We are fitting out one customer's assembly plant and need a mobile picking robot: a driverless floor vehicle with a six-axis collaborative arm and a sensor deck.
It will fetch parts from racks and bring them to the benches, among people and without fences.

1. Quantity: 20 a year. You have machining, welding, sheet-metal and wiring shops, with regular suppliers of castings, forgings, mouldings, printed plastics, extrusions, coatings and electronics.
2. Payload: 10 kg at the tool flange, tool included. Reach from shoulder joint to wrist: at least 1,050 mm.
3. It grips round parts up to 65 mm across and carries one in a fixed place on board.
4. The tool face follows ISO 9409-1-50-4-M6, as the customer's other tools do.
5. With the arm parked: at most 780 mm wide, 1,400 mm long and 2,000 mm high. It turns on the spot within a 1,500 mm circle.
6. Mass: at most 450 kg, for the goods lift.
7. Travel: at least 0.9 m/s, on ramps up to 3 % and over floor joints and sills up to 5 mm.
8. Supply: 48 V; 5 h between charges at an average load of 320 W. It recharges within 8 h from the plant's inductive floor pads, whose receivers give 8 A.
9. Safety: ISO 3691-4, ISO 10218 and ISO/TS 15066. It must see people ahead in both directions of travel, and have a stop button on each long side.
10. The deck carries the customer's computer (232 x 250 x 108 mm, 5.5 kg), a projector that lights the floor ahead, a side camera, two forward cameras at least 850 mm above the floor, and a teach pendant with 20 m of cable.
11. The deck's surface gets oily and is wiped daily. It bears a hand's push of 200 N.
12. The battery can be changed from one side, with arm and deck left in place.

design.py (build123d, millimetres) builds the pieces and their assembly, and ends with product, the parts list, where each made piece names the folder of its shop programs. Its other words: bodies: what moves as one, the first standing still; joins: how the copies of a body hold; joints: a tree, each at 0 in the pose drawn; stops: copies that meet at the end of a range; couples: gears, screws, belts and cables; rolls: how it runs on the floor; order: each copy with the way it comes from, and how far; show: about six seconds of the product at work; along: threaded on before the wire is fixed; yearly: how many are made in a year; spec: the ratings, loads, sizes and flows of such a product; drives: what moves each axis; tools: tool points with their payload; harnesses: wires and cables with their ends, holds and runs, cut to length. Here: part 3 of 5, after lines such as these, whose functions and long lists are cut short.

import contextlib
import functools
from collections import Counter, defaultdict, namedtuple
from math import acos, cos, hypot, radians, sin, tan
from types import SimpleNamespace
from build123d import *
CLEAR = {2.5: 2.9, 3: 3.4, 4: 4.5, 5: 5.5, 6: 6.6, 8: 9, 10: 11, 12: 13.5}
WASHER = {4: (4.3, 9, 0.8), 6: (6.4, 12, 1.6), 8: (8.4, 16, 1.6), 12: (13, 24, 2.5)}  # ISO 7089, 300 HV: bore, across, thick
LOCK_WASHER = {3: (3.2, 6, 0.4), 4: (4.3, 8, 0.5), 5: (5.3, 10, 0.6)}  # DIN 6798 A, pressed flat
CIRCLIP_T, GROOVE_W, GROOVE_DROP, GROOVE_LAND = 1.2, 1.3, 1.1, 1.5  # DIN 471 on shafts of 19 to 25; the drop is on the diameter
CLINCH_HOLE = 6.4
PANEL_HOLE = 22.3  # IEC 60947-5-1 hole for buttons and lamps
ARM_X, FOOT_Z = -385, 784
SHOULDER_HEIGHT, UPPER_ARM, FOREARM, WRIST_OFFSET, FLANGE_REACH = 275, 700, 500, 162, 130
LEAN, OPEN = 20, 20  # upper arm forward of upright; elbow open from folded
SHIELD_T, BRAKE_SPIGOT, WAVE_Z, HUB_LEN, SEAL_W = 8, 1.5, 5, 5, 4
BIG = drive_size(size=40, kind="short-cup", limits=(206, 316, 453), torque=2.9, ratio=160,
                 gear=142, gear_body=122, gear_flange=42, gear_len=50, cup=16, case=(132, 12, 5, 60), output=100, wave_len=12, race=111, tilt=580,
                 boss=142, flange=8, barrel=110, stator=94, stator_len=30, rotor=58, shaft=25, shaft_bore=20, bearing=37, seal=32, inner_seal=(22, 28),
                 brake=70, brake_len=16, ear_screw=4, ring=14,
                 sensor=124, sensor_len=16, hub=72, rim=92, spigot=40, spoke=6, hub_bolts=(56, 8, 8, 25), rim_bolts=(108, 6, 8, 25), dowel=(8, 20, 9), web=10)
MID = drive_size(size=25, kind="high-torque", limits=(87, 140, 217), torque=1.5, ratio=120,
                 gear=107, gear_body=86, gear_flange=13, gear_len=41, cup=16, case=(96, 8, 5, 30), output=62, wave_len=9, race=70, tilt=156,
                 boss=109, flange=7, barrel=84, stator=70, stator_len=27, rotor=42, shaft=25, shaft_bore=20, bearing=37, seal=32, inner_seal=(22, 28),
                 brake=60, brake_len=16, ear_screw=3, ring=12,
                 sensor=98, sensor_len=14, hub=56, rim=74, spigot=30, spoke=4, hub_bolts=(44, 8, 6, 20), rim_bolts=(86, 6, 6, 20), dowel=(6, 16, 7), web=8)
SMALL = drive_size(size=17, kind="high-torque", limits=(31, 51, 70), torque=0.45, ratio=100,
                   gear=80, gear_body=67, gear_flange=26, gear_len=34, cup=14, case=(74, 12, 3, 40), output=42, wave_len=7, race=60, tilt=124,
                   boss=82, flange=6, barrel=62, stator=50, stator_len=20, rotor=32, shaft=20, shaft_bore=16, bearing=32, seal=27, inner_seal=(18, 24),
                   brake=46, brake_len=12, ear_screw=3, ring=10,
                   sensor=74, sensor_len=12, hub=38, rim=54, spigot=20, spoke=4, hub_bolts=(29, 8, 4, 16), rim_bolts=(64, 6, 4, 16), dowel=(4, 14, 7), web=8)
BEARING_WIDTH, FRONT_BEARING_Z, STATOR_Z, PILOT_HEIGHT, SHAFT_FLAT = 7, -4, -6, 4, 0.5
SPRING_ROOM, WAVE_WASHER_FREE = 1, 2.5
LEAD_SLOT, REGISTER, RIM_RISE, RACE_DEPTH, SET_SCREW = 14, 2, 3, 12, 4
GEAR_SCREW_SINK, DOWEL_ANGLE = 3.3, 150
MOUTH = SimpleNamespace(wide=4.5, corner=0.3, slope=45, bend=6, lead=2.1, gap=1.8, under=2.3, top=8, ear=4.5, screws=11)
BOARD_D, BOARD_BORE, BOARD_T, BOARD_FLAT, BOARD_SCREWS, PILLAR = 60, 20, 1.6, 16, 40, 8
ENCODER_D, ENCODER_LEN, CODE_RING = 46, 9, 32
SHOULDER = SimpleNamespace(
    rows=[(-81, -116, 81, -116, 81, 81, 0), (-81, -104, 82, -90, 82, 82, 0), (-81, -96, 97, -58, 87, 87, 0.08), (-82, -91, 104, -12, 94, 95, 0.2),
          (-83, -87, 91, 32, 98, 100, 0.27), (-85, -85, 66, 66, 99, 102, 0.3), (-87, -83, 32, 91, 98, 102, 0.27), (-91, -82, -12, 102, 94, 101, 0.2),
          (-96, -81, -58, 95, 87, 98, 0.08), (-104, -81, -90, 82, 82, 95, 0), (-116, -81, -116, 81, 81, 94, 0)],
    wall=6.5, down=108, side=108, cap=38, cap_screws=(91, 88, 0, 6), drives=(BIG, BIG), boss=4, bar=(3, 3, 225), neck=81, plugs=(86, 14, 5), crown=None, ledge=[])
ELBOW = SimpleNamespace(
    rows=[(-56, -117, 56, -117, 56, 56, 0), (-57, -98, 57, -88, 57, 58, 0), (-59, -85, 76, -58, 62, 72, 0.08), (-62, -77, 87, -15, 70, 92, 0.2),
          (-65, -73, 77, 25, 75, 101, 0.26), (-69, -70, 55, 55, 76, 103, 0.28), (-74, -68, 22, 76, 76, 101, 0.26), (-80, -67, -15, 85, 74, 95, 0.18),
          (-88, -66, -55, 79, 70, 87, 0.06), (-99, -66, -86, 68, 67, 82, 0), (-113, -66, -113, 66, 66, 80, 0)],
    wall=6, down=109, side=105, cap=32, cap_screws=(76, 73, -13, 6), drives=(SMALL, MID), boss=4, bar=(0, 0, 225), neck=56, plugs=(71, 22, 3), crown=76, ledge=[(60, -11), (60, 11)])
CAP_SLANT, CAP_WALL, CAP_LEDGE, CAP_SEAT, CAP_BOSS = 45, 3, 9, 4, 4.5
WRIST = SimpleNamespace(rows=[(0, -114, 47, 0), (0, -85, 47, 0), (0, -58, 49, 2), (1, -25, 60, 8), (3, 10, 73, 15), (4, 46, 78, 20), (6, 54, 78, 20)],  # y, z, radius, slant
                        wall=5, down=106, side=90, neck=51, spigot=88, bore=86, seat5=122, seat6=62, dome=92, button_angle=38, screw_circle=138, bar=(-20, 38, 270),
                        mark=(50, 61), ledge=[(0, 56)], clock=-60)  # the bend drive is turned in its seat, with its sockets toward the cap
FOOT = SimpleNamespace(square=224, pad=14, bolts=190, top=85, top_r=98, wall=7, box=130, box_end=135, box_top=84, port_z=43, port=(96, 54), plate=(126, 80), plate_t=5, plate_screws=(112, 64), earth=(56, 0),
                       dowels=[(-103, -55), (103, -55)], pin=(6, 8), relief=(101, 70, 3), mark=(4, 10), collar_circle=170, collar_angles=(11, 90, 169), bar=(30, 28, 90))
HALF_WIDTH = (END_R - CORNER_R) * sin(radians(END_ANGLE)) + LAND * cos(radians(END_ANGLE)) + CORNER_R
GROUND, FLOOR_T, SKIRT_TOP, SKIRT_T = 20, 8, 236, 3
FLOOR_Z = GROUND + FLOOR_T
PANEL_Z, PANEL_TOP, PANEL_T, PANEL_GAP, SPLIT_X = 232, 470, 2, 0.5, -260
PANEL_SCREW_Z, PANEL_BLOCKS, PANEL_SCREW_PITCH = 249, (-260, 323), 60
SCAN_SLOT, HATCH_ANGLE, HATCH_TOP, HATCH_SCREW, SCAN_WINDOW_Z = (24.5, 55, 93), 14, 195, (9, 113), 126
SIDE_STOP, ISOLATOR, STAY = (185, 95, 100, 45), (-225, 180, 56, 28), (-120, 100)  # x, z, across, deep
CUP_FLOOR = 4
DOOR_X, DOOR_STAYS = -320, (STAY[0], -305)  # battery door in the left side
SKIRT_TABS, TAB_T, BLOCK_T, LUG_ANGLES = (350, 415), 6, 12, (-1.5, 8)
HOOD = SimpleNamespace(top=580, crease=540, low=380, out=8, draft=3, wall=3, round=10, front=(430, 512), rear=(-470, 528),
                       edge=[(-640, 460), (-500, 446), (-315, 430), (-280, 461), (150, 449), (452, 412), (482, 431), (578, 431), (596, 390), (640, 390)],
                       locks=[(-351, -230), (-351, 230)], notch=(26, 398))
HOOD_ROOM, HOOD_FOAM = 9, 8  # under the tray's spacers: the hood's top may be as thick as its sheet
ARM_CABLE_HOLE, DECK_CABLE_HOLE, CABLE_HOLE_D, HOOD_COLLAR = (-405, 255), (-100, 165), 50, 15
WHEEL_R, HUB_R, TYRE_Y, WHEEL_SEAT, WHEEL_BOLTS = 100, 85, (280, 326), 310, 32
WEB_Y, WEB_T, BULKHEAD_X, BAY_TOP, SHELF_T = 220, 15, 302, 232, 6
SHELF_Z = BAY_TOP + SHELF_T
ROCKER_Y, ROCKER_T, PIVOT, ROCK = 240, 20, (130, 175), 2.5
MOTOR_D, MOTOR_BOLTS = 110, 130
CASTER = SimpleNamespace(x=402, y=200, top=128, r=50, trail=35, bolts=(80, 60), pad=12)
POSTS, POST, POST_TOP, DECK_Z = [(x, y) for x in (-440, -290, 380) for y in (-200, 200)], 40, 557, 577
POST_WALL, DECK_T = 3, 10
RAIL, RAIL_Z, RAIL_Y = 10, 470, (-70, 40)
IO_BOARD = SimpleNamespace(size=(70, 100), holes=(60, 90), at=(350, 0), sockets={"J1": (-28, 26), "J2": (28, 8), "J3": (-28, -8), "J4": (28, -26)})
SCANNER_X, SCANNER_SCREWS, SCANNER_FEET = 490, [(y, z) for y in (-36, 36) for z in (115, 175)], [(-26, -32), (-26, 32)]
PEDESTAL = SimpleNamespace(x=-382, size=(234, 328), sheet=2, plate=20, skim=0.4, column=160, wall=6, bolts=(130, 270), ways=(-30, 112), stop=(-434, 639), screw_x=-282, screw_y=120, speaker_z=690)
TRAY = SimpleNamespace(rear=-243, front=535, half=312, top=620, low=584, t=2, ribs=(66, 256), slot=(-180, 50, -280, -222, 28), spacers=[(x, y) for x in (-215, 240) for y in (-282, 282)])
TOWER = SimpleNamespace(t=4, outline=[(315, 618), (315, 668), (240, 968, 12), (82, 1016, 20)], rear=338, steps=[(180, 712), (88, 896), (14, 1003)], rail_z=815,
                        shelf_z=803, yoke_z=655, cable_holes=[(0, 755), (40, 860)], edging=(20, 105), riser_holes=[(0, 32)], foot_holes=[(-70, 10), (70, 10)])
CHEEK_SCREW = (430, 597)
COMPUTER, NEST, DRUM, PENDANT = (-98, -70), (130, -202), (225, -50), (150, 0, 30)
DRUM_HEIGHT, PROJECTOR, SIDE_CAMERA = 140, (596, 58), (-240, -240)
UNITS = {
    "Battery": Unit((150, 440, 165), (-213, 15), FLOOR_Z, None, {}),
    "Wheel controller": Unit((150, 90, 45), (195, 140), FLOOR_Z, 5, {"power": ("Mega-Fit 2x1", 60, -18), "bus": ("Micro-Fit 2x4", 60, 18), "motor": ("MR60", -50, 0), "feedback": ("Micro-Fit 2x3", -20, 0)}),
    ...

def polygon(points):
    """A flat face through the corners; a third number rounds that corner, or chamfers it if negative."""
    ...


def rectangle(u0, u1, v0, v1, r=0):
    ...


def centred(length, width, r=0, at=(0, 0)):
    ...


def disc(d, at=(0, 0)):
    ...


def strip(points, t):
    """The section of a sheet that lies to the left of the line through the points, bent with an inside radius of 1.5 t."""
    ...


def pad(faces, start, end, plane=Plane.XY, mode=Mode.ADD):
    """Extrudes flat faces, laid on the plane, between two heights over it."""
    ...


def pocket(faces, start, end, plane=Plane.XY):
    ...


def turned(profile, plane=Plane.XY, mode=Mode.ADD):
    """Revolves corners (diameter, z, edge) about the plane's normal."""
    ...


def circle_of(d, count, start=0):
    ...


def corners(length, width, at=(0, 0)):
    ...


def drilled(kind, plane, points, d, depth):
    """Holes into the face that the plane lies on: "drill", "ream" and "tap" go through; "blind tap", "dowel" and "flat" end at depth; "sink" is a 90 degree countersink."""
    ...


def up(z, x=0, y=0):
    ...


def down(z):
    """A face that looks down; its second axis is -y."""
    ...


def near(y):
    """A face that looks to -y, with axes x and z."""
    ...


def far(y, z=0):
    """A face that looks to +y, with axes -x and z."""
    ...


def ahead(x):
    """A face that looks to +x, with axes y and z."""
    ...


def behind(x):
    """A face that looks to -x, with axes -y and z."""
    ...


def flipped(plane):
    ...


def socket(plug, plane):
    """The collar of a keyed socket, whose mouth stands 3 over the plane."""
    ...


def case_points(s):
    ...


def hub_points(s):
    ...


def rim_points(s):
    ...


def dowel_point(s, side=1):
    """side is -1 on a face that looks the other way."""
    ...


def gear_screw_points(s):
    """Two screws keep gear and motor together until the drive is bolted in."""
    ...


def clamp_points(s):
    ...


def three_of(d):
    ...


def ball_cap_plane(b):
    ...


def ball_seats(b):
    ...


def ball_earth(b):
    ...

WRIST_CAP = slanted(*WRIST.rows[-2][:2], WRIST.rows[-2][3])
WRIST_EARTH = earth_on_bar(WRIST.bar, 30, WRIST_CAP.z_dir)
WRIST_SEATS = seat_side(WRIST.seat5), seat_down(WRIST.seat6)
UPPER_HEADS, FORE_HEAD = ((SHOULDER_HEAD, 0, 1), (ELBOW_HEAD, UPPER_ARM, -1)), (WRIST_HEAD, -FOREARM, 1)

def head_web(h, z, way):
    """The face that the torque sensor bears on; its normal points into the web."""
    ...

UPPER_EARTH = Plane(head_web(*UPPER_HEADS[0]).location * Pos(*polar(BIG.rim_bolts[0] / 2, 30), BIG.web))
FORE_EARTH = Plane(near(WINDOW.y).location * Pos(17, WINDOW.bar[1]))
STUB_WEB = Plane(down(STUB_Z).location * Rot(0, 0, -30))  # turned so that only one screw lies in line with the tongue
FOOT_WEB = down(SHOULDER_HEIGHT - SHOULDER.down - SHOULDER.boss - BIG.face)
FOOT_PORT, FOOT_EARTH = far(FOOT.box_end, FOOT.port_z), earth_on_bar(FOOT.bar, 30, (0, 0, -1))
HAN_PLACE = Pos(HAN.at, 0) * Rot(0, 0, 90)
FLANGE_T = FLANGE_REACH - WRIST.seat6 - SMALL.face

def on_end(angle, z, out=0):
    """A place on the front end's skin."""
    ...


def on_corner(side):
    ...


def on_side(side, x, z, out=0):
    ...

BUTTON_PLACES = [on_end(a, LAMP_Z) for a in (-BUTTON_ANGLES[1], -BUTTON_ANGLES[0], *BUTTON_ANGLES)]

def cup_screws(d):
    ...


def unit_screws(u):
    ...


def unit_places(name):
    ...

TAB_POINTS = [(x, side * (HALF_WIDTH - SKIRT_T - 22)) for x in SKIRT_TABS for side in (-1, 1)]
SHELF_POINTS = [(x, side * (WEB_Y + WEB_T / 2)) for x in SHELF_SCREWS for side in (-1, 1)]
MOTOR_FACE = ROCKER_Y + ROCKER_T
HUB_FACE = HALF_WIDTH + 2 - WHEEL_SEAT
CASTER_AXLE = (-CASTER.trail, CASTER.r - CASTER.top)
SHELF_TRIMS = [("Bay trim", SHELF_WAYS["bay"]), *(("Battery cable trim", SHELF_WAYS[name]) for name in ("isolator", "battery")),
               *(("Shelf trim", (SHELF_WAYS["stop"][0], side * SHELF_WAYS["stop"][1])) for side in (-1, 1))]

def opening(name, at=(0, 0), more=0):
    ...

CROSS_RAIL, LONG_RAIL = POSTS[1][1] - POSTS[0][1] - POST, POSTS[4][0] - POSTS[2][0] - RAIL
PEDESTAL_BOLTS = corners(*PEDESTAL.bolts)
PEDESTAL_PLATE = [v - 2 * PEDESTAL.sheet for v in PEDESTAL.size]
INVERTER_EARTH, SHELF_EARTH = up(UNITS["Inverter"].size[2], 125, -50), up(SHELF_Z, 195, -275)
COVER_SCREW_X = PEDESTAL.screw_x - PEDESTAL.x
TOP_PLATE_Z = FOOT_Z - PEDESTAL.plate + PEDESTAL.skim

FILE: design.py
COVER_SCREWS = [(COVER_SCREW_X, z) for z in (DECK_Z + PEDESTAL.plate / 2, TOP_PLATE_Z + PEDESTAL.plate / 2)]
FRONT_SCREWS = [(y, z) for y in (-PEDESTAL.screw_y, PEDESTAL.screw_y) for _, z in COVER_SCREWS]


def make_pedestal_cover():
    x, y = (v / 2 for v in PEDESTAL.size)
    with BuildPart() as p:
        pad(strip([(x, y), (-x, y), (-x, -y), (x, -y)], PEDESTAL.sheet), DECK_Z - 14, FOOT_Z)
        pocket(rectangle(28 - x, x + 10, DECK_Z - 30, DECK_Z + 0.5, 2), -y, y, near(0))
        pocket([disc(PANEL_HOLE, (PEDESTAL.stop[0] - PEDESTAL.x, PEDESTAL.stop[1])), *(disc(6, q) for q in COVER_SCREWS)], -y, y, near(0))
    return p.part


def make_pedestal_front():
    with BuildPart() as p:
        pad(rectangle(-PEDESTAL_PLATE[1] / 2, PEDESTAL_PLATE[1] / 2, DECK_Z + 0.5, FOOT_Z), -PEDESTAL.sheet, 0)
        pocket([disc(30), *(disc(CLEAR[4], q) for q in circle_of(80, 2))], -PEDESTAL.sheet, 0, up(0, 0, PEDESTAL.speaker_z))
        pocket([disc(6, q) for q in FRONT_SCREWS], -PEDESTAL.sheet, 0)
    return p.part


def make_speaker():
    with BuildPart() as p:
        turned([(0, 0), (124, 0), (120, 12, 4), (98, 12), (96, 9), (0, 14)])
        drilled("tap", down(0), circle_of(80, 2), 4, 7)
    return p.part


# ---------------------------------------------------------------- tray and tower
COMPUTER_SIZE, NEST_SIZE = (232, 250, 108), (116, 104, 78)
COMPUTER_SCREWS, NEST_SCREWS, DRUM_SCREWS, SIDE_CAMERA_SCREWS = corners(190, COMPUTER_SIZE[1] + 18, COMPUTER), [(-22, 0), (22, 0)], circle_of(84, 3), [(22, -12), (22, 12)]


def moved(points, by):
    return [(x + by[0], y + by[1]) for x, y in points]


TRAY_NUTS = COMPUTER_SCREWS + moved(NEST_SCREWS, NEST) + moved(DRUM_SCREWS, DRUM) + moved(SIDE_CAMERA_SCREWS, SIDE_CAMERA)


def make_tray():
    t, relief = TRAY, 4 * TRAY.t
    with BuildPart() as p:
        pad(strip([(t.half, t.low), (t.half, t.top), (-t.half, t.top), (-t.half, t.low)], t.t), t.rear + relief, t.front - relief, ahead(0))
        pad(strip([(t.front, t.low), (t.front, t.top), (t.rear, t.top), (t.rear, t.low)], t.t), relief - t.half, t.half - relief, near(0))
        pocket([rectangle(*t.slot), disc(24, (98, -276)), disc(24, (293, -268)), disc(CABLE_HOLE_D, DECK_CABLE_HOLE), disc(CABLE_HOLE_D, DRUM),
                *(disc(CLEAR[8], q) for q in t.spacers)], t.top - t.t, t.top)
        pocket([rectangle(-222, -152, 590, 606, 7.5)], t.half - t.t, t.half, near(0))
        pocket([disc(CLINCH_HOLE, q) for q in TRAY_NUTS], t.top - t.t, t.top)
        pocket(disc(CLINCH_HOLE, CHEEK_SCREW), -t.half, t.half, near(0))
    return p.part


def make_tray_rib():
    half, top = TRAY.half - 4 * TRAY.t, TRAY.top - TRAY.t
    with BuildPart() as p:
        pad(polygon([(-half, top - 30, 5), (half, top - 30, 5), (half, top), (-half, top)]), 0, TOWER.t)
    return p.part


def tray_spacer_profile():
    top = TRAY.top - TRAY.t - DECK_Z
    return [(9, 0, -0.3), (14, 0, -0.5), (14, HOOD_ROOM), (28, HOOD_ROOM, -0.5), (28, top, -0.5), (9, top, -0.3)]


def make_tray_spacer():
    with BuildPart() as p:
        turned(tray_spacer_profile())
    return p.part


TOWER_TOP = TOWER.outline[-1][1]
SHELF_BOLTS, YOKE_BOLTS, MAST_BOLTS = ([(-y, z), (y, z)] for y, z in ((60, TOWER.shelf_z - 16), (45, TOWER.yoke_z), (50, TOWER_TOP - 22)))


def make_tower_plate():
    with BuildPart() as p:
        pad(polygon(TOWER.outline + [(-q[0], *q[1:]) for q in TOWER.outline[::-1]]), 0, TOWER.t)
        pocket([*(disc(10, (y, 954)) for y in (-230, 230)), *(opening("Tower trim", q) for q in TOWER.cable_holes)], 0, TOWER.t)
        drilled("tap", up(TOWER.t), SHELF_BOLTS + YOKE_BOLTS + MAST_BOLTS, 4, TOWER.t)
    return p.part


def make_tower_cheek():
    with BuildPart() as p:
        pad(polygon([(414, TRAY.low, 3), (TRAY.front, TRAY.low), (TRAY.front, TOWER.outline[1][1]), (465, TOWER.outline[1][1], 5), (414, TRAY.top, 5)]), 0, TOWER.t)
        pocket(disc(CLEAR[5], CHEEK_SCREW), 0, TOWER.t)
    return p.part


def make_step(y0, z0, y1, z1, holes=TOWER.riser_holes):
    """A riser at y0 and its tread, about the middle of its length."""
    half = (TRAY.front - TOWER.rear) / 2
    with BuildPart() as p:
        pad(strip([(y0, z0), (y0, z1), (y1, z1)], TRAY.t), -half, half, ahead(0))
        pocket([disc(5, q) for q in holes], -TRAY.t, 0, far(y0, z0))
    return p.part


def make_lower_step():
    return make_step(TOWER.steps[0][0], TRAY.top, TOWER.steps[1][0] - 10, TOWER.steps[0][1], TOWER.foot_holes)


def make_middle_step():
    return make_step(TOWER.steps[1][0], TOWER.steps[0][1], 0, TOWER.steps[1][1])


def make_top_step():
    return make_step(TOWER.steps[2][0], TOWER.steps[1][1], 0, TOWER.steps[2][1])


def make_step_edging():
    with BuildPart() as p:
        pad(centred(*TOWER.edging, 1), 0, TRAY.t)
    return p.part


def make_bin_rail():
    half, y = (TRAY.front - TOWER.rear) / 2 - 4, TOWER.steps[1][0]
    with BuildPart() as p:
        pad(strip([(y, TOWER.rail_z), (y + 13, TOWER.rail_z), (y + 13, TOWER.rail_z + 13)], TRAY.t), -half, half, ahead(0))
    return p.part


def angle_bracket(z, drop, reach, half, bolts):
    """A shelf on the tower's front, with its flange turned down."""
    pad(strip([(reach, z), (0, z), (0, z - drop)], TRAY.t), -half, half, near(0))
    pad(polygon([(0, -half), (reach, -half, 8), (reach, half, 8), (0, half)]), z - drop, z, mode=Mode.INTERSECT)
    pocket([disc(CLEAR[4], q) for q in bolts], 0, TRAY.t, ahead(0))


def make_tower_shelf():
    with BuildPart() as p:
        angle_bracket(TOWER.shelf_z, 26, 62, 112, SHELF_BOLTS)
    return p.part


DEPTH_CAMERA, DEPTH_CAMERA_SCREWS, FRONT_CAMERA = (75, 40), [(-23, 0)], (85, -25)


def make_camera_shelf():
    with BuildPart() as p:
        angle_bracket(TOWER_TOP, 34, 115, 72, MAST_BOLTS)
        pocket([disc(CLEAR[6], q) for q in (*moved(DEPTH_CAMERA_SCREWS, DEPTH_CAMERA), FRONT_CAMERA)], TOWER_TOP - TRAY.t, TOWER_TOP)
    return p.part


PROJECTOR_SIZE = (124, 150, 48)
PROJECTOR_PORT = Plane((-45, PROJECTOR_SIZE[1] / 2, 8), (1, 0, 0), (0, 1, 0))
YOKE_REACH = PROJECTOR[0] - TRAY.front - TOWER.t


def make_projector_yoke():
    y = PROJECTOR_SIZE[1] / 2 + TRAY.t
    with BuildPart() as p:
        pad(strip([(YOKE_REACH + 14, y), (0, y), (0, -y), (YOKE_REACH + 14, -y)], TRAY.t), TOWER.yoke_z - 15, TOWER.yoke_z + 15)
        pocket([disc(CLEAR[4], q) for q in YOKE_BOLTS], 0, TRAY.t, ahead(0))
        pocket(disc(CLEAR[6], (YOKE_REACH, TOWER.yoke_z)), -y, y, near(0))
    return p.part


def make_projector():
    long, wide, high = PROJECTOR_SIZE
    with BuildPart() as p:
        pad(centred(long, wide, 12), -high / 2, high / 2)
        fillet(p.edges().filter_by(Plane.XY), 3)
        pocket([disc(30, (-35, 0)), *(centred(3, 28, at=(y, 0)) for y in range(5, 56, 7))], long / 2 - 4, long / 2, ahead(0))
        pad([disc(9, (-38, y)) for y in range(-36, 37, 18)], high / 2, high / 2 + 1)
        socket("USB-A", PROJECTOR_PORT)
        for side in (-1, 1):
            drilled("tap", Plane((0, side * wide / 2, 0), z_dir=(0, side, 0)), [(0, 0)], 6, 12)
    return p.part


DEPTH_HEAD = Plane((0, 0, 44), (0, 1, 0), (cos(radians(20)), 0, sin(radians(20))))
DEPTH_CAMERA_PORT, FRONT_CAMERA_PORT = flipped(DEPTH_HEAD).offset(33), Plane((0, 50, -60), (0, 1, 0), (0, 0, -1))


def make_depth_camera():
    with BuildPart() as p:
        pad(centred(66, 110, 8), 0, 12)
        pad(centred(24, 60, 5), 12, 28)
        pad(centred(250, 44, 3), -33, 33, DEPTH_HEAD)
        pocket([disc(22, (90, 0)), disc(14, (45, 0)), centred(50, 18, 3)], 31, 33, DEPTH_HEAD)
        socket("USB-A", DEPTH_CAMERA_PORT)
        drilled("tap", down(0), DEPTH_CAMERA_SCREWS, 6, 10)
    return p.part


def make_front_camera():
    with BuildPart() as p:
        turned([(0, -26), (14, -26), (14, -14), (30, -14, 3), (30, 0), (0, 0)])
        pad(centred(130, 36, 12, (30, -42)), -18, 18, ahead(0))
        pad([disc(24, (y, -42)) for y in (-10, 70)], 18, 30, ahead(0))
        socket("USB-A", FRONT_CAMERA_PORT)
        drilled("tap", up(0), [(0, 0)], 6, 11)
    return p.part


COMPUTER_PORTS = {name: (plug, Plane((x, side * COMPUTER_SIZE[1] / 2, z), (1, 0, 0), (0, side, 0))) for name, plug, side, x, z in (
    ("power", "Mini-Fit 2x1", 1, 15, 60), ("net", "RJ45", 1, -15, 60), ("projector", "USB-A", 1, 95, 40), ("front", "USB-A", 1, 72, 40), ("depth", "USB-A", 1, 49, 40), ("side", "USB-A", -1, 0, 24))}


def make_deck_computer():
    long, wide, high = COMPUTER_SIZE
    with BuildPart() as p:
        pad(centred(long, wide, 5), 0, high)
        pad(centred(long - 16, wide + 34, 4), 0, 3)
        pocket([centred(5, wide - 12, at=(x, 0)) for x in range(-100, 101, 10)], high - 12, high)  # fins
        pocket([rectangle(side * (long / 2 - 3), side * long, z, z + 4) for side in (-1, 1) for z in (88, 96)], 6 - wide / 2, wide / 2 - 6, near(0))
        pocket([centred(30, 12, 2, (x, z)) for x in (-80, -40, 0, 40, 80) for z in (24, 46, 68) if (x, z) != (0, 24)], wide / 2 - 4, wide / 2, near(0))  # spare ports
        for port in COMPUTER_PORTS.values():
            socket(*port)
        pocket([disc(CLEAR[5], (x - COMPUTER[0], y - COMPUTER[1])) for x, y in COMPUTER_SCREWS], 0, 3)
    return p.part


def make_part_nest():
    long, wide, high = NEST_SIZE
    with BuildPart() as p:
        pad(centred(long, wide, 3), 0, high)
        pocket(centred(long, wide - 20), high - 8, high)
        pocket(disc(74), 24, high)
        pocket((centred(long + 2, wide + 2) - centred(long - 3, wide - 3, 2)).faces()[0], 20, 22)  # the seam over its base, which is printed with it
        pocket((centred(long - 8, wide - 8, 3) - disc(82)).faces()[0], 0, high - 12)  # hollow below
        pocket([disc(CLEAR[5], q) for q in NEST_SCREWS], 0, 24)
        pocket([disc(10, q) for q in NEST_SCREWS], 6, 24)
    return p.part


CRADLE_SCREWS, CRADLE_T, COIL_Z, COIL_HEIGHT = circle_of(122, 3, 60), 3, 52, 80


def make_cable_drum():
    with BuildPart() as p:
        turned([(CABLE_HOLE_D - 6, -TRAY.t - 1), (CABLE_HOLE_D - 1, -TRAY.t - 1), (CABLE_HOLE_D - 1, 0),  # this lip lines the hole in the tray
                (136, 0), (136, COIL_Z - 26), (176, COIL_Z - 4), (176, COIL_Z), (136, COIL_Z), (136, COIL_Z + COIL_HEIGHT), (176, COIL_Z + COIL_HEIGHT),
                (176, DRUM_HEIGHT), (108, DRUM_HEIGHT), (108, DRUM_HEIGHT - 16), (128, DRUM_HEIGHT - 30), (128, 6), (CABLE_HOLE_D - 6, 6)])
        pocket([disc(CLEAR[5], q) for q in DRUM_SCREWS], 0, 6)
        pocket([disc(3.3, q) for q in CRADLE_SCREWS], DRUM_HEIGHT - 14, DRUM_HEIGHT)
        pocket(rectangle(-14, 14, COIL_Z + 40, DRUM_HEIGHT), 45, 70, ahead(0))
    return p.part


def make_cable_coil():
    """The wound part of the pendant's cable as one body"""
    with BuildPart() as p:
        with BuildSketch(Plane.XZ):
            Polygon((68, 0), (88, 0), (98, 20), (98, 64), (88, COIL_HEIGHT), (68, COIL_HEIGHT), align=None)
            with Locations([(93, 13), (92, 72), *((99 + 2 * (k % 2), 23 + 10 * k) for k in range(5))]):
                RegularPolygon(5.5, 12)
        revolve(axis=Axis.Z)
    return p.part


PENDANT_PLACE = Pos(PENDANT[0] - DRUM[0], PENDANT[1] - DRUM[1], CRADLE_T) * Rot(0, 0, PENDANT[2])
PENDANT_FEET = corners(140, 70)
PENDANT_PEGS = PENDANT_FEET[::3]


def make_pendant_cradle():
    with BuildPart() as p:
        pad([disc(176), Pos(0, 0, -CRADLE_T) * PENDANT_PLACE * centred(200, 120, 15)], 0, CRADLE_T)
        pocket([disc(4.5, q) for q in CRADLE_SCREWS], 0, CRADLE_T)
        pocket([disc(11, q) for q in PENDANT_PEGS], -CRADLE_T, 0, Plane(PENDANT_PLACE))
    return p.part


def make_pendant():
    with BuildPart() as p:
        pad(polygon([(-150, -76, 20), (0, -76, 30), (30, -64, 30), (150, -64, 20), (150, 64, 20), (30, 64, 30), (0, 76, 30), (-150, 76, 20)]), 6, 44)
        fillet(p.edges().filter_by(Plane.XY), 6)
        pad([disc(20, q) for q in PENDANT_FEET], 0, 6)
        pocket(rectangle(-130, -30, -58, 58, 3), 42, 44)
        pad([centred(12, 12, 2, (x, y)) for x in range(50, 131, 20) for y in range(-40, 41, 20)], 44, 45)
        pad([disc(10, q) for q in PENDANT_PEGS], -9, 0)
    return p.part


def make_pendant_stop():
    with BuildPart() as p:
        turned([(0, 0), (20, 0), (20, 8), (32, 8), (30, 20, 4), (0, 20)])
    return p.part


def make_side_camera_bracket():
    with BuildPart() as p:
        pad(strip([(0, 74), (0, 0), (34, 0)], TRAY.t), -22, 22, near(0))
        pocket([disc(CLEAR[5], q) for q in SIDE_CAMERA_SCREWS], 0, TRAY.t)
        pocket([disc(CLEAR[4], (0, z)) for z in (40, 64)], 0, TRAY.t, ahead(0))
    return p.part


def make_side_camera():
    with BuildPart() as p:
        pad(rectangle(-44, 0, 30, 74, 4), -22, 40, near(0))
        pocket(disc(14, (-22, 52)), 36, 40, near(0))
        drilled("tap", ahead(0), [(0, 40), (0, 64)], 4, 8)
    return p.part


# ---------------------------------------------------------------- where each copy stands, and the order of assembly
# Screws in metal are set with medium threadlocker; the earth screws are locked by serrated washers instead, on faces that are kept bare.
# Those of the joint drives are class 12.9. The links' screws come with their washers on, and are drawn to 30 N m (M8), 12 (M6) and 4 (M4): under 150 MPa on the castings.
PLACES, BODIES, THREADS = {}, {"chassis": []}, {}
JOINS, JOINTS, COUPLES, DRIVES, STOPS, ORDER = [], [], [], [], [], []
BENCH = [ORDER]
X, Y, Z = Vector(1, 0, 0), Vector(0, 1, 0), Vector(0, 0, 1)
HANDS, BUTTON_COLOURS = ((-1, "right"), (1, "left")), ("Green", "Yellow", "Red", "Blue")


def located(place):
    return place.location if isinstance(place, Plane) else place


def point(place, *at):
    return (located(place) * Pos(*at)).position


def way(place, *direction):
    return point(place, *direction) - located(place).position


def copy(piece, place, body="chassis"):
    PLACES.setdefault(piece, []).append(located(place))
    name = f"{piece}-{len(PLACES[piece])}"
    BODIES.setdefault(body, []).append(name)
    return name


def put(names, come=Z, travel=300, **words):
    step = {"put": [names] if isinstance(names, str) else list(names)}
    if any("put" in earlier for earlier in BENCH[-1]):
        step.update(words or {"from": come, "travel": travel})
    BENCH[-1].append(step)
    return names


def fit(piece, place, body="chassis", come=Z, travel=300, **joins):
    """Puts one copy in, and joins it: weld=other copy, and so on."""
    name = put(copy(piece, place, body), come, travel)
    for kind, others in joins.items():
        JOINS.extend([name, other, kind] for other in ([others] if isinstance(others, str) else others))
    return name


def screws(piece, place, points=((0, 0),), body="chassis", travel=None, aside=None):
    """Screws along the place's z. aside gives the move by which the screw at a point comes in from the side first."""
    length, axis = (float(piece.rpartition("x")[2]) if travel is None else travel) + 5, way(place, 0, 0, 1)
    names = [copy(piece, located(place) * Pos(*q), body) for q in points]
    return [put(name, path=[axis * length, *aside(*q)]) for name, q in zip(names, points)] if aside else put(names, axis, length)


def washered(piece, washer, place, points=((0, 0),), body="chassis"):
    """Screws that each bear on a "Washer" or a "Lock washer"."""
    d = int(piece.rpartition("M")[2].partition("x")[0])
    screws(f"{washer} M{d}", place, points, body, 10)
    screws(piece, located(place) * Pos(0, 0, (WASHER if washer == "Washer" else LOCK_WASHER)[d][2]), points, body)


@contextlib.contextmanager
def group(name, come=Z, travel=400, **words):
    """What is built aside, and then put in as one."""
    BENCH.append([])
    yield
    steps = BENCH.pop()
    BENCH[-1].append({"group": name, "steps": steps})
    put("@" + name, come, travel, **words)


def hinge(name, on, moves, at, axis, **words):
    JOINTS.append({"name": name, "type": "hinge", "on": on, "moves": moves, "at": at, "axis": axis, **words})


def panel_device(piece, place, wall, nut="Panel nut", body="chassis"):
    name = fit(piece, place, body, place.z_dir, 40)
    fit(nut, place.offset(-wall), body, -place.z_dir, 32)
    return name


ROLLING = []


def caster(name, x, y, body):
    top = Pos(x, y, CASTER.top)
    axle = top * Pos(CASTER_AXLE[0], 0, CASTER_AXLE[1]) * Rot(90, 0, 0)
    wheel = put([copy("Caster plate", top, body), copy("Caster fork", top, name + " fork"), copy("Caster wheel", axle, name + " wheel")], -Z, 160)[2]
    screws("Cap screw M8x16", top * down(-5).location, corners(*CASTER.bolts), body)
    hinge(name + " swivel", body, name + " fork", top.position, Z)
    hinge(name, name + " fork", name + " wheel", axle.position, Y)
    ROLLING.append([name, wheel])


def lengthwise(side, y, t):
    """Where a plate stands that is drawn as seen from the side, between y and y + t from the middle."""
    return near(-y if side < 0 else y + t)


def running_gear(side, hand):
    rocker, wheel, out = hand + " rocker", hand + " wheel", Y * side
    pivot, axle = on_side(side, *PIVOT, -HALF_WIDTH), on_side(side, 0, WHEEL_R, -HALF_WIDTH)
    with group(rocker, out, 300):
        arm = fit("Rocker", lengthwise(side, ROCKER_Y, ROCKER_T), rocker)
        fit("Caster pad", Pos(CASTER.x, side * CASTER.y, CASTER.top) * Rot(0, 0, 90 - 90 * side), rocker, -Z, weld=arm)
        fit("Rocker bush", pivot.offset(MOTOR_FACE), rocker, out, 20, press=arm)
        fit("Rocker bush", flipped(pivot.offset(ROCKER_Y)), rocker, -out, 20, press=arm)
        case, output = put([copy("Gearmotor", axle.offset(MOTOR_FACE), rocker), copy("Gearmotor output", axle.offset(MOTOR_FACE), wheel)], out)
        screws("Cap screw M8x25", axle.offset(MOTOR_FACE + 10), circle_of(MOTOR_BOLTS, 8, 22.5), rocker)
    fit("Pivot pin", pivot.offset(WEB_Y + WEB_T), come=out, travel=60)
    inside = flipped(pivot.offset(WEB_Y))
    fit("Wide washer", inside, come=-out, travel=10)
    screws("Cap screw M10x25", inside.offset(4))
    with group(wheel, out, 80):
        hub = fit("Wheel hub", axle.offset(WHEEL_SEAT), wheel)
        tyre = fit("Tyre", axle.offset(TYRE_Y[0]), wheel, -out, 60, glue=hub)
    screws("Cap screw M6x30", axle.offset(WHEEL_SEAT + HUB_FACE - 7), circle_of(WHEEL_BOLTS, 6), wheel)
    hinge(rocker, "chassis", rocker, pivot.offset(ROCKER_Y + ROCKER_T / 2).origin, Y, range=[-ROCK, ROCK], holds_by="load")  # the floor holds and moves it, through its two wheels
    STOPS.extend({"joint": rocker, "at": end, "between": [case, WEBS[side]]} for end in (-ROCK, ROCK))
    hinge(wheel, rocker, wheel, axle.offset(MOTOR_FACE + 20).origin, Y)
    DRIVES.append({"joint": wheel, "by": [case, output], "rated": 34, "peak": 68, "speed": 600, "brake": True})  # 1.27 N m x 30 x 0.9, and twice that at the controller's 20 A
    ROLLING.append([wheel, tyre])
    caster(hand + " front caster", CASTER.x, side * CASTER.y, rocker)
    caster(hand + " rear caster", -CASTER.x, side * CASTER.y, "chassis")


DEVICES = {}  # lamps, buttons and switches: copy and place

def skirt(piece, turn, name):
    def placed(plane):
        return Plane(turn * plane.location)

    forward = way(turn, 1, 0, 0)
    with group(name + " skirt", forward, 700):
        shell = fit(piece, turn)
        for x, y in TAB_POINTS:
            fit("Skirt tab", turn * Pos(x, y, FLOOR_Z) * Rot(0, 0, 0 if y > 0 else 180) * Pos(0, 22), travel=20, weld=shell)
        for side in (-1, 1):
            fit("Hatch lug", turn * Rot(0, 0, side * HATCH_SCREW[0]) * Pos(0, 0, HATCH_SCREW[1]) * Rot(90 - 90 * side, 0, 0), come=-forward, travel=50, weld=shell)
        for key, device, plane, wall in (*((hand + " lamp", "Corner lamp", on_corner(side * round(forward.X)), SKIRT_T + 1.05) for side, hand in HANDS),  # named by the vehicle's sides
                                         *((colour, colour + " button", q, SKIRT_T + 0.2) for colour, q in zip(BUTTON_COLOURS, BUTTON_PLACES))):
            DEVICES[name, key] = panel_device(device, placed(plane), wall), placed(plane)
        if name == "front":
            for side in (-1, 1):
                face = on_side(side, *SIDE_STOP[:2])
                fit("Stop cup", face.offset(-SKIRT_T), come=-face.z_dir, travel=30)
                screws("Tapping screw 4.2x13", face, cup_screws(SIDE_STOP[2]))
                floor = face.offset(-SKIRT_T - SIDE_STOP[3])
                DEVICES["side stop", side] = panel_device("Stop button", floor, CUP_FLOOR), floor
        else:
            face = on_side(-1, *ISOLATOR[:2], -SKIRT_T)
            fit("Isolator cup", face, come=Y, travel=30, glue=shell)
            DEVICES["isolator"] = panel_device("Isolator", face.offset(-ISOLATOR[3]), CUP_FLOOR), face.offset(-ISOLATOR[3])
    screws("Cap screw M8x14", turn * Pos(0, 0, FLOOR_Z + TAB_T), TAB_POINTS)
    fit("Scanner hatch", turn, come=forward, travel=30)
    for side in (-1, 1):
        screws("Button screw M6x10", placed(on_end(side * HATCH_SCREW[0], HATCH_SCREW[1])))


def units(z):
    for name, u in UNITS.items():
        for place in unit_places(name) if u.z == z and u.screw else ():
            fit(name, place, travel=400)
            screws(f"Cap screw M{u.screw}x10", place.offset(3), unit_screws(u))


# Chassis: MAG fillet welds
floor = fit("Floor plate", Location())
WEBS = {side: fit(piece, lengthwise(side, WEB_Y, WEB_T), weld=floor) for side, piece in ((-1, "Chassis web"), (1, "Battery web"))}
for x in (-BULKHEAD_X + 2, BULKHEAD_X - 10):
    fit("Bulkhead", ahead(x), weld=[floor, *WEBS.values()])
for side in (-1, 1):
    fit("Caster pad", Pos(-CASTER.x, side * CASTER.y, CASTER.top) * Rot(0, 0, 90 - 90 * side), come=-X, weld=WEBS[side])
for side, x in ((-1, STAY[0]), *((1, x) for x in DOOR_STAYS)):
    fit("Skirt stay", on_side(side, x, STAY[1], -SKIRT_T - 0.2), weld=floor)
for side, hand in HANDS:
    running_gear(side, hand)
ENDS = {"front": Location(), "rear": Rot(0, 0, 180)}
for name, turn in ENDS.items():
    with group(name + " scanner"):
        fit("Scanner bracket", turn * Pos(SCANNER_X, 0))
        fit("Laser scanner", turn * Pos(SCANNER_X, 0), come=way(turn, 1, 0, 0))
        screws("Cap screw M5x10", turn * behind(SCANNER_X - 3).location, SCANNER_SCREWS)
    screws("Cap screw M5x10", turn * Pos(SCANNER_X, 0, FLOOR_Z + 3), SCANNER_FEET)
units(FLOOR_Z)
skirt("Front skirt", ENDS["front"], "front")
skirt("Rear skirt", ENDS["rear"], "rear")
screws("Button screw M6x10", on_side(-1, *STAY))

# Upper frame: MAG fillet welds
with group("upper frame"):
    shelf = fit("Equipment shelf", Location())
    POST_COPIES = [fit("Post", Pos(*q, SHELF_Z), weld=shelf) for q in POSTS]
    for q, post in zip(POSTS, POST_COPIES):
        fit("Post cap", Pos(*q, POST_TOP), weld=post)
    for x in PANEL_BLOCKS:
        for side in (-1, 1):
            fit("Panel block", on_side(side, x, PANEL_SCREW_Z, PANEL_GAP - 0.1), weld=shelf)
    CROSS_RAILS = [fit("Cross rail", Pos(POSTS[k][0], CROSS_RAIL / 2, RAIL_Z) * Rot(90, 0, 0), weld=POST_COPIES[k:k + 2]) for k in (2, 4)]
    LONG_RAILS = [fit("Long rail", Pos(POSTS[2][0] + RAIL / 2, y, RAIL_Z) * Rot(0, 90, 0), weld=CROSS_RAILS) for y in RAIL_Y]
screws("Cap screw M6x16", up(SHELF_Z), SHELF_POINTS)
for piece, at in SHELF_TRIMS:
    fit(piece, up(SHELF_Z, *at), travel=15, glue=shelf)
for name in ("Power unit", "Converter", "Inverter", "Arm controller", "Vehicle computer", "Safety controller", "Radio"):
    u, place = UNITS[name], unit_places(name)[0]
    aside = -X if name in ("Vehicle computer", "Safety controller") else Y if u.at[1] > 0 else -Y
    put(copy(name, place), path=[Z * 40, aside * 500])
    screws(f"Cap screw M{u.screw}x10", place.offset(3), unit_screws(u))
BAY_EARTHS = unit_places("Inverter")[0].location * INVERTER_EARTH.location, SHELF_EARTH
for place in BAY_EARTHS:
    washered("Button screw M5x8", "Lock washer", place)
screws("Board pillar", up(SHELF_Z, *IO_BOARD.at), corners(*IO_BOARD.holes), travel=10)
fit("Signal board", up(SHELF_Z + PILLAR, *IO_BOARD.at), travel=100)
screws("Button screw M3x6", up(SHELF_Z + PILLAR + BOARD_T, *IO_BOARD.at), corners(*IO_BOARD.holes))

# Deck plate with the pedestal
with group("deck"):
    base = fit("Pedestal base", up(DECK_Z, PEDESTAL.x))
    column = fit("Pedestal column", up(DECK_Z + PEDESTAL.plate, PEDESTAL.x), weld=base)
    top = fit("Pedestal top", up(TOP_PLATE_Z, PEDESTAL.x), weld=column)
    for piece, (x, y) in zip(("Locating pin", "Diamond pin"), FOOT.dowels):
        fit(piece, Pos(ARM_X + x, y, FOOT_Z), press=top)
    fit("Deck plate", Location(), come=-Z)
    screws("Cap screw M10x25", Pos(PEDESTAL.x, 0) * down(DECK_Z - DECK_T).location, PEDESTAL_BOLTS)
screws("Sunk screw M10x20", up(DECK_Z), POSTS)

# Pedestal cover and front hood
PEDESTAL_FACE = ahead(PEDESTAL.x + PEDESTAL.size[0] / 2)
with group("pedestal cover", -X):
    cover = fit("Pedestal cover", Pos(PEDESTAL.x, 0))
    for side in (-1, 1):
        face = on_side(side, *PEDESTAL.stop, PEDESTAL.size[1] / 2 - HALF_WIDTH)
        fit("Stop disc", face, come=face.z_dir)
        DEVICES["top stop", side] = panel_device("Stop button", face.offset(1), PEDESTAL.sheet + 1), face.offset(1)
for side in (-1, 1):
    screws("Button screw M5x10", on_side(side, PEDESTAL.screw_x, 0, PEDESTAL.size[1] / 2 - HALF_WIDTH), [(0, z) for _, z in COVER_SCREWS])
with group("pedestal front", X):
    fit("Pedestal front", PEDESTAL_FACE)
    fit("Speaker", PEDESTAL_FACE.location * Pos(0, PEDESTAL.speaker_z), come=X)
    screws("Button screw M4x8", PEDESTAL_FACE.location * Pos(0, PEDESTAL.speaker_z) * down(-PEDESTAL.sheet).location, circle_of(80, 2))
screws("Button screw M5x10", PEDESTAL_FACE, FRONT_SCREWS)
hood = fit("Front hood", Location(), come=X, travel=1000)
for at in (DECK_CABLE_HOLE, DRUM):
    fit("Hood collar", up(HOOD.top, *at), travel=15, glue=hood)

# Tray and tower: TIG stitch welds
TOWER_FACE, STEP_MIDDLE = Pos(TRAY.front + TOWER.t, 0), Pos((TRAY.front + TOWER.rear) / 2, 0)
screws("Foam washer", up(HOOD.top), TRAY.spacers, travel=20)
screws("Tray spacer", up(DECK_Z), TRAY.spacers, travel=20)
with group("tray"):
    tray = fit("Tray", Location())
    JOINS += [[nut, tray, "press"] for nut in screws("Clinch nut", down(TRAY.top - TRAY.t), [(x, -y) for x, y in TRAY_NUTS], travel=5)]  # hardened; they clinch the sheet by knurl and undercut
    for x in TRAY.ribs:
        fit("Tray rib", ahead(x), come=-Z, travel=50, weld=tray)
    CHEEK_FACES = [on_side(side, *CHEEK_SCREW, TRAY.half - HALF_WIDTH) for side in (-1, 1)]
    for face in CHEEK_FACES:
        fit("Clinch nut", flipped(face.offset(-TRAY.t)), come=-face.z_dir, travel=10, press=tray)
    plate = fit("Tower plate", ahead(TRAY.front), come=X)
    for side, face in zip((-1, 1), CHEEK_FACES):
        fit("Tower cheek", lengthwise(side, TRAY.half, TOWER.t), come=face.z_dir, weld=plate)
        screws("Button screw M5x8", face.offset(TOWER.t))
    for side, turn in zip((1, -1), ENDS.values()):
        lower = fit("Lower step", STEP_MIDDLE * turn, weld=[tray, plate])
        middle = fit("Middle step", STEP_MIDDLE * turn, weld=[lower, plate])
        fit("Bin rail", STEP_MIDDLE * turn, weld=middle)
        upper = fit("Top step", STEP_MIDDLE * turn, weld=[middle, plate])
        for step, (_, foot), (y, _) in zip((middle, upper), TOWER.steps, TOWER.steps[1:]):
            fit("Step edging", ahead(TOWER.rear - TRAY.t).location * Pos(side * (y - 3.9), foot + TOWER.edging[1] / 2), come=-X, travel=30, weld=step)
screws("Button screw M8x55", up(TRAY.top), TRAY.spacers)
fit("Tray trim", up(TRAY.top, *DECK_CABLE_HOLE), travel=15, glue=tray)
for at in TOWER.cable_holes:
    fit("Tower trim", TOWER_FACE * ahead(0).location * Pos(*at), come=X, travel=15, glue=plate)
for piece, bolts in (("Tower shelf", SHELF_BOLTS), ("Projector yoke", YOKE_BOLTS), ("Camera shelf", MAST_BOLTS)):
    fit(piece, TOWER_FACE, come=X)
    screws("Button screw M4x6", TOWER_FACE * ahead(TRAY.t).location, bolts)
PROJECTOR_PLACE = Pos(PROJECTOR[0], 0, TOWER.yoke_z) * Rot(0, PROJECTOR[1], 0)
fit("Projector", PROJECTOR_PLACE, come=X)
for side in (-1, 1):
    screws("Button screw M6x10", on_side(side, PROJECTOR[0], TOWER.yoke_z, PROJECTOR_SIZE[1] / 2 + TRAY.t - HALF_WIDTH))
FRONT_CAMERA_PLACE, DEPTH_CAMERA_PLACE = TOWER_FACE * Pos(*FRONT_CAMERA, TOWER_TOP - TRAY.t), TOWER_FACE * Pos(*DEPTH_CAMERA, TOWER_TOP)
fit("Front camera", FRONT_CAMERA_PLACE, come=X)
screws("Button screw M6x10", FRONT_CAMERA_PLACE * Pos(0, 0, TRAY.t))
fit("Depth camera", DEPTH_CAMERA_PLACE)
screws("Button screw M6x10", DEPTH_CAMERA_PLACE * down(-TRAY.t).location, DEPTH_CAMERA_SCREWS)
SIDE_CAMERA_PLACE = Pos(*SIDE_CAMERA, TRAY.top)
with group("side camera"):
    fit("Side camera bracket", SIDE_CAMERA_PLACE)
    fit("Side camera", SIDE_CAMERA_PLACE, come=-X)
    screws("Button screw M4x8", SIDE_CAMERA_PLACE * ahead(TRAY.t).location, [(0, 40), (0, 64)])
screws("Button screw M5x8", SIDE_CAMERA_PLACE * Pos(0, 0, TRAY.t), SIDE_CAMERA_SCREWS)
fit("Deck computer", up(TRAY.top, *COMPUTER))
screws("Button screw M5x8", up(TRAY.top + 3), COMPUTER_SCREWS)
fit("Part nest", up(TRAY.top, *NEST))
screws("Cap screw M5x12", up(TRAY.top + 6, *NEST), NEST_SCREWS)
fit("Cable drum", up(TRAY.top, *DRUM))
screws("Cap screw M5x12", up(TRAY.top + 6, *DRUM), DRUM_SCREWS)
put(copy("Pendant cable coil", up(TRAY.top + COIL_Z, *DRUM)), in_place="wound")
CRADLE = Pos(*DRUM, TRAY.top + DRUM_HEIGHT)
cradle = fit("Pendant cradle", CRADLE)
screws("Tapping screw 4.2x13", CRADLE * Pos(0, 0, CRADLE_T), CRADLE_SCREWS)
put([copy("Teach pendant", CRADLE * PENDANT_PLACE), copy("Pendant stop", CRADLE * PENDANT_PLACE * Pos(5, -45, 44))])
JOINS.append(["Teach pendant-1", cradle, "rests"])  # two pegs keep it from sliding; it is lifted off for teaching

# The arm's links, in the pose at rest
BASE = Pos(ARM_X, 0, FOOT_Z)
SHOULDER_AT = BASE * Pos(0, 0, SHOULDER_HEIGHT)
UPPER_AT = SHOULDER_AT * Rot(0, LEAN, 0)
ELBOW_AT = UPPER_AT * Pos(0, 0, UPPER_ARM) * Rot(0, -OPEN, 0)
WRIST_AT = ELBOW_AT * Pos(0, WRIST_OFFSET, -FOREARM)
FLANGE_AT = WRIST_AT * Pos(0, 0, -FLANGE_REACH)
# Drive, its seat, the web that it turns, the bodies of these two, range, peak N m, degrees a second.
# The ranges are the arm's own; the controller keeps it off the vehicle and off itself.
Joint = namedtuple("Joint", "drive seat web housing link range peak speed")
AXES = {
    "J1": Joint(BIG, SHOULDER_AT * ball_seats(SHOULDER)[0][0].location, BASE * FOOT_WEB.location, "shoulder", "chassis", [-180, 180], 370, 130),
    "J2": Joint(BIG, SHOULDER_AT * ball_seats(SHOULDER)[1][0].location, UPPER_AT * head_web(*UPPER_HEADS[0]).location, "shoulder", "upper arm", [-180 - LEAN, 180 - LEAN], 415, 130),
    "J3": Joint(MID, ELBOW_AT * ball_seats(ELBOW)[1][0].location, UPPER_AT * head_web(*UPPER_HEADS[1]).location, "elbow", "upper arm", [-5 - OPEN, 355 - OPEN], 160, 180),
    "J4": Joint(SMALL, ELBOW_AT * ball_seats(ELBOW)[0][0].location, ELBOW_AT * STUB_WEB.location, "elbow", "forearm", [-180, 180], 70, 180),
    "J5": Joint(SMALL, WRIST_AT * WRIST_SEATS[0].location * Rot(0, 0, WRIST.clock), ELBOW_AT * head_web(*FORE_HEAD).location, "wrist", "forearm", [-180, 180], 70, 250),
    "J6": Joint(SMALL, WRIST_AT * WRIST_SEATS[1].location, FLANGE_AT * down(FLANGE_T).location, "wrist", "flange", [-180, 180], 70, 250),
}
PARTS = {}  # of each joint, the copies that wires go to


def joint_drive(name, on, moves, axis):
    """Builds one drive on the bench, and bolts it into its housing."""
    j = AXES[name]
    s, fixed, rotor, out = j.drive, j.housing, name + " rotor", way(j.seat, 0, 0, 1)
    turning = j.web * Pos(0, 0, -s.face)

    def part(piece, z, body, side, frame=j.seat, **joins):
        return fit(piece, frame * Pos(0, 0, z), body, out * side, 160, **joins)

    def bearing(z, side, shaft):
        kind = "6805" if s.shaft == 25 else "6804"
        _, inner = put([copy(f"Bearing {kind} outer ring", j.seat * Pos(0, 0, z), fixed), copy(f"Bearing {kind} inner ring", j.seat * Pos(0, 0, z), rotor)], out * side, 60)
        JOINS.append([inner, shaft, "press"])

    def back(z):
        return j.seat * Pos(0, 0, z) * Rot(0, 180, 0)

    def set_screw(z):
        screws(f"Set screw M3x{SET_SCREW}", j.seat * far(s.stub / 2 - SHAFT_FLAT + SET_SCREW, z).location, body=rotor)

    with group(name + " drive", out, 160):
        housing = part(f"Motor housing {s.size}", 0, fixed, 1)
        stator = part(f"Stator {s.size}", 0, fixed, -1, glue=housing)
        fit(f"Wave washer {s.bearing}", back(FRONT_BEARING_Z + BEARING_WIDTH + SPRING_ROOM), fixed, -out, 160)
        with group(name + " rotor", -out, 160):
            shaft = part(f"Rotor shaft {s.size}", 0, rotor, 1)
            magnets = part(f"Rotor {s.size}", 0, rotor, -1, glue=shaft)
            bearing(FRONT_BEARING_Z, 1, shaft)
        part(f"End shield {s.size}", s.shield_end, fixed, -1)
        bearing(s.rear_bearing, -1, shaft)  # pressed on while the shaft's front end stands on the anvil
        part(f"Circlip {s.shaft}", s.rear_bearing - CIRCLIP_T, rotor, -1, snap=shaft)
        brake, _ = put([copy(f"Brake {s.size}", j.seat * Pos(0, 0, s.shield_end), fixed), copy(f"Brake disc {s.size}", j.seat * Pos(0, 0, s.shield_end), rotor)], -out, 40)
        screws(f"Cap screw M{s.ear_screw}x20", back(s.shield_end - 4), three_of(s.ear_circle), fixed)
        part(f"Encoder ring {s.stub}", s.brake_end - 1, rotor, -1)
        set_screw(s.brake_end - 1 - HUB_LEN / 2)
        encoder = part("Encoder", s.brake_end, fixed, -1)
        board = fit("Joint board", back(s.brake_end - ENCODER_LEN), fixed, -out, 30)
        screws("Button screw M3x16", back(s.brake_end - ENCODER_LEN - BOARD_T), three_of(BOARD_SCREWS), fixed)
        part(f"Lip seal {s.stub}", s.flange + PILOT_HEIGHT - SEAL_W, fixed, 1, press=housing)  # the seals' rubber rims, 0.25 over when free, are drawn as fitted
        wave = part(f"Wave generator {s.size}", s.flange, rotor, 1)
        part(f"Circlip {s.stub}", s.hub_end, rotor, 1, snap=shaft)
        set_screw(s.hub_end - HUB_LEN / 2)  # it takes up the flat's play; circlip and shoulder bear the thrust
        gear = j.seat * Pos(0, 0, s.flange)
        with group(name + " gear", out, 50):
            _, cup = put([copy(f"Gear case {s.size}", gear, fixed), copy(f"Flexspline {s.size}", turning * Pos(0, 0, s.flange), j.link)])
            fit(f"Lip seal {s.inner_seal[0]}", back(s.cup_floor + SEAL_W), j.link, -out, 50, press=cup)
            part(f"O-ring {s.size}", s.flange + 0.8, fixed, -1)
        screws("Cap screw M3x10", back(GEAR_SCREW_SINK), gear_screw_points(s), fixed)
    screws("Cap screw M{2}x{3}".format(*s.case), gear * Pos(0, 0, s.gear_flange), case_points(s), fixed)
    floor = turning * Pos(0, 0, s.face - RIM_RISE)
    with group(name + " sensor", out, 160):
        sensor = part(f"Torque sensor {s.size}", s.gear_end, j.link, 1, turning)
        d, long, proud = s.dowel
        fit(f"Dowel {d}x{long}", j.web * Pos(*dowel_point(s), proud - long), j.link, out, 30, press=sensor)  # m6 in H7, drawn at nominal size
        gauges = put([copy("Gauge module", floor * Rot(0, 0, 90 * k) * Pos(s.waist, 0), j.link) for k in range(4)], out, 20)
        JOINS.extend([gauge, sensor, "glue"] for gauge in gauges)
        part(f"Guide tube {s.size}", 0, j.link, 1, turning, press=sensor)
        clamp = fit(f"Lead clamp {s.cable_bore}", floor, j.link, out, 20)
        screws("Cap screw M2.5x8", floor * Pos(0, 0, MOUTH.ear), clamp_points(s), j.link)
    screws("Cap screw M{2}x{3}".format(*s.hub_bolts), floor, hub_points(s), j.link)
    hinge(name, on, moves, point(j.seat, 0, 0, s.gear_end - RACE_DEPTH), axis, range=j.range)
    hinge(rotor, fixed, rotor, j.seat.position, axis)
    COUPLES.append({"follows": rotor, "drive": name, "ratio": s.ratio if moves == fixed else -s.ratio, "between": [wave, cup], "unit": True})
    DRIVES.append({"joint": name, "by": [stator, magnets], "rated": s.rated, "peak": j.peak, "speed": j.speed, "brake": True})
    PARTS[name] = SimpleNamespace(stator=stator, brake=brake, encoder=encoder, board=board, sensor=sensor, gauges=gauges, clamp=clamp, floor=floor)


def bolt_link(name):
    j = AXES[name]
    piece, seat = "Cap screw M{2}x{3}".format(*j.drive.rim_bolts), j.web * Pos(0, 0, j.drive.web)
    if j.link == "flange":  # it is steel, and needs no washers
        screws(piece, seat, rim_points(j.drive), j.link)
    else:
        washered(piece, "Washer", seat, rim_points(j.drive), j.link)


def cap(piece, place, plane, points, body):
    fit(piece, place, body, way(plane, 0, 0, 1), 60)
    cap_screws(plane, points, body)


def cap_screws(plane, points, body):
    screws("Cap screw M4x12", plane * Pos(0, 0, CAP_SEAT), points, body, 50)


PORT = BASE * FOOT_PORT.location
PORT_FACE = PORT * Pos(0, 0, FOOT.plate_t)
HAN_FACE = PORT_FACE * HAN_PLACE
ELBOW_CAP_AT, WRIST_CAP_AT = ELBOW_AT * ball_cap_plane(ELBOW).location, WRIST_AT * WRIST_CAP.location
EARTHS = {"chassis": BASE * FOOT_EARTH.location, "shoulder": SHOULDER_AT * ball_earth(SHOULDER).location, "upper arm": UPPER_AT * UPPER_EARTH.location, "elbow": ELBOW_AT * ball_earth(ELBOW).location,
          "forearm": ELBOW_AT * FORE_EARTH.location, "wrist": WRIST_AT * WRIST_EARTH.location}
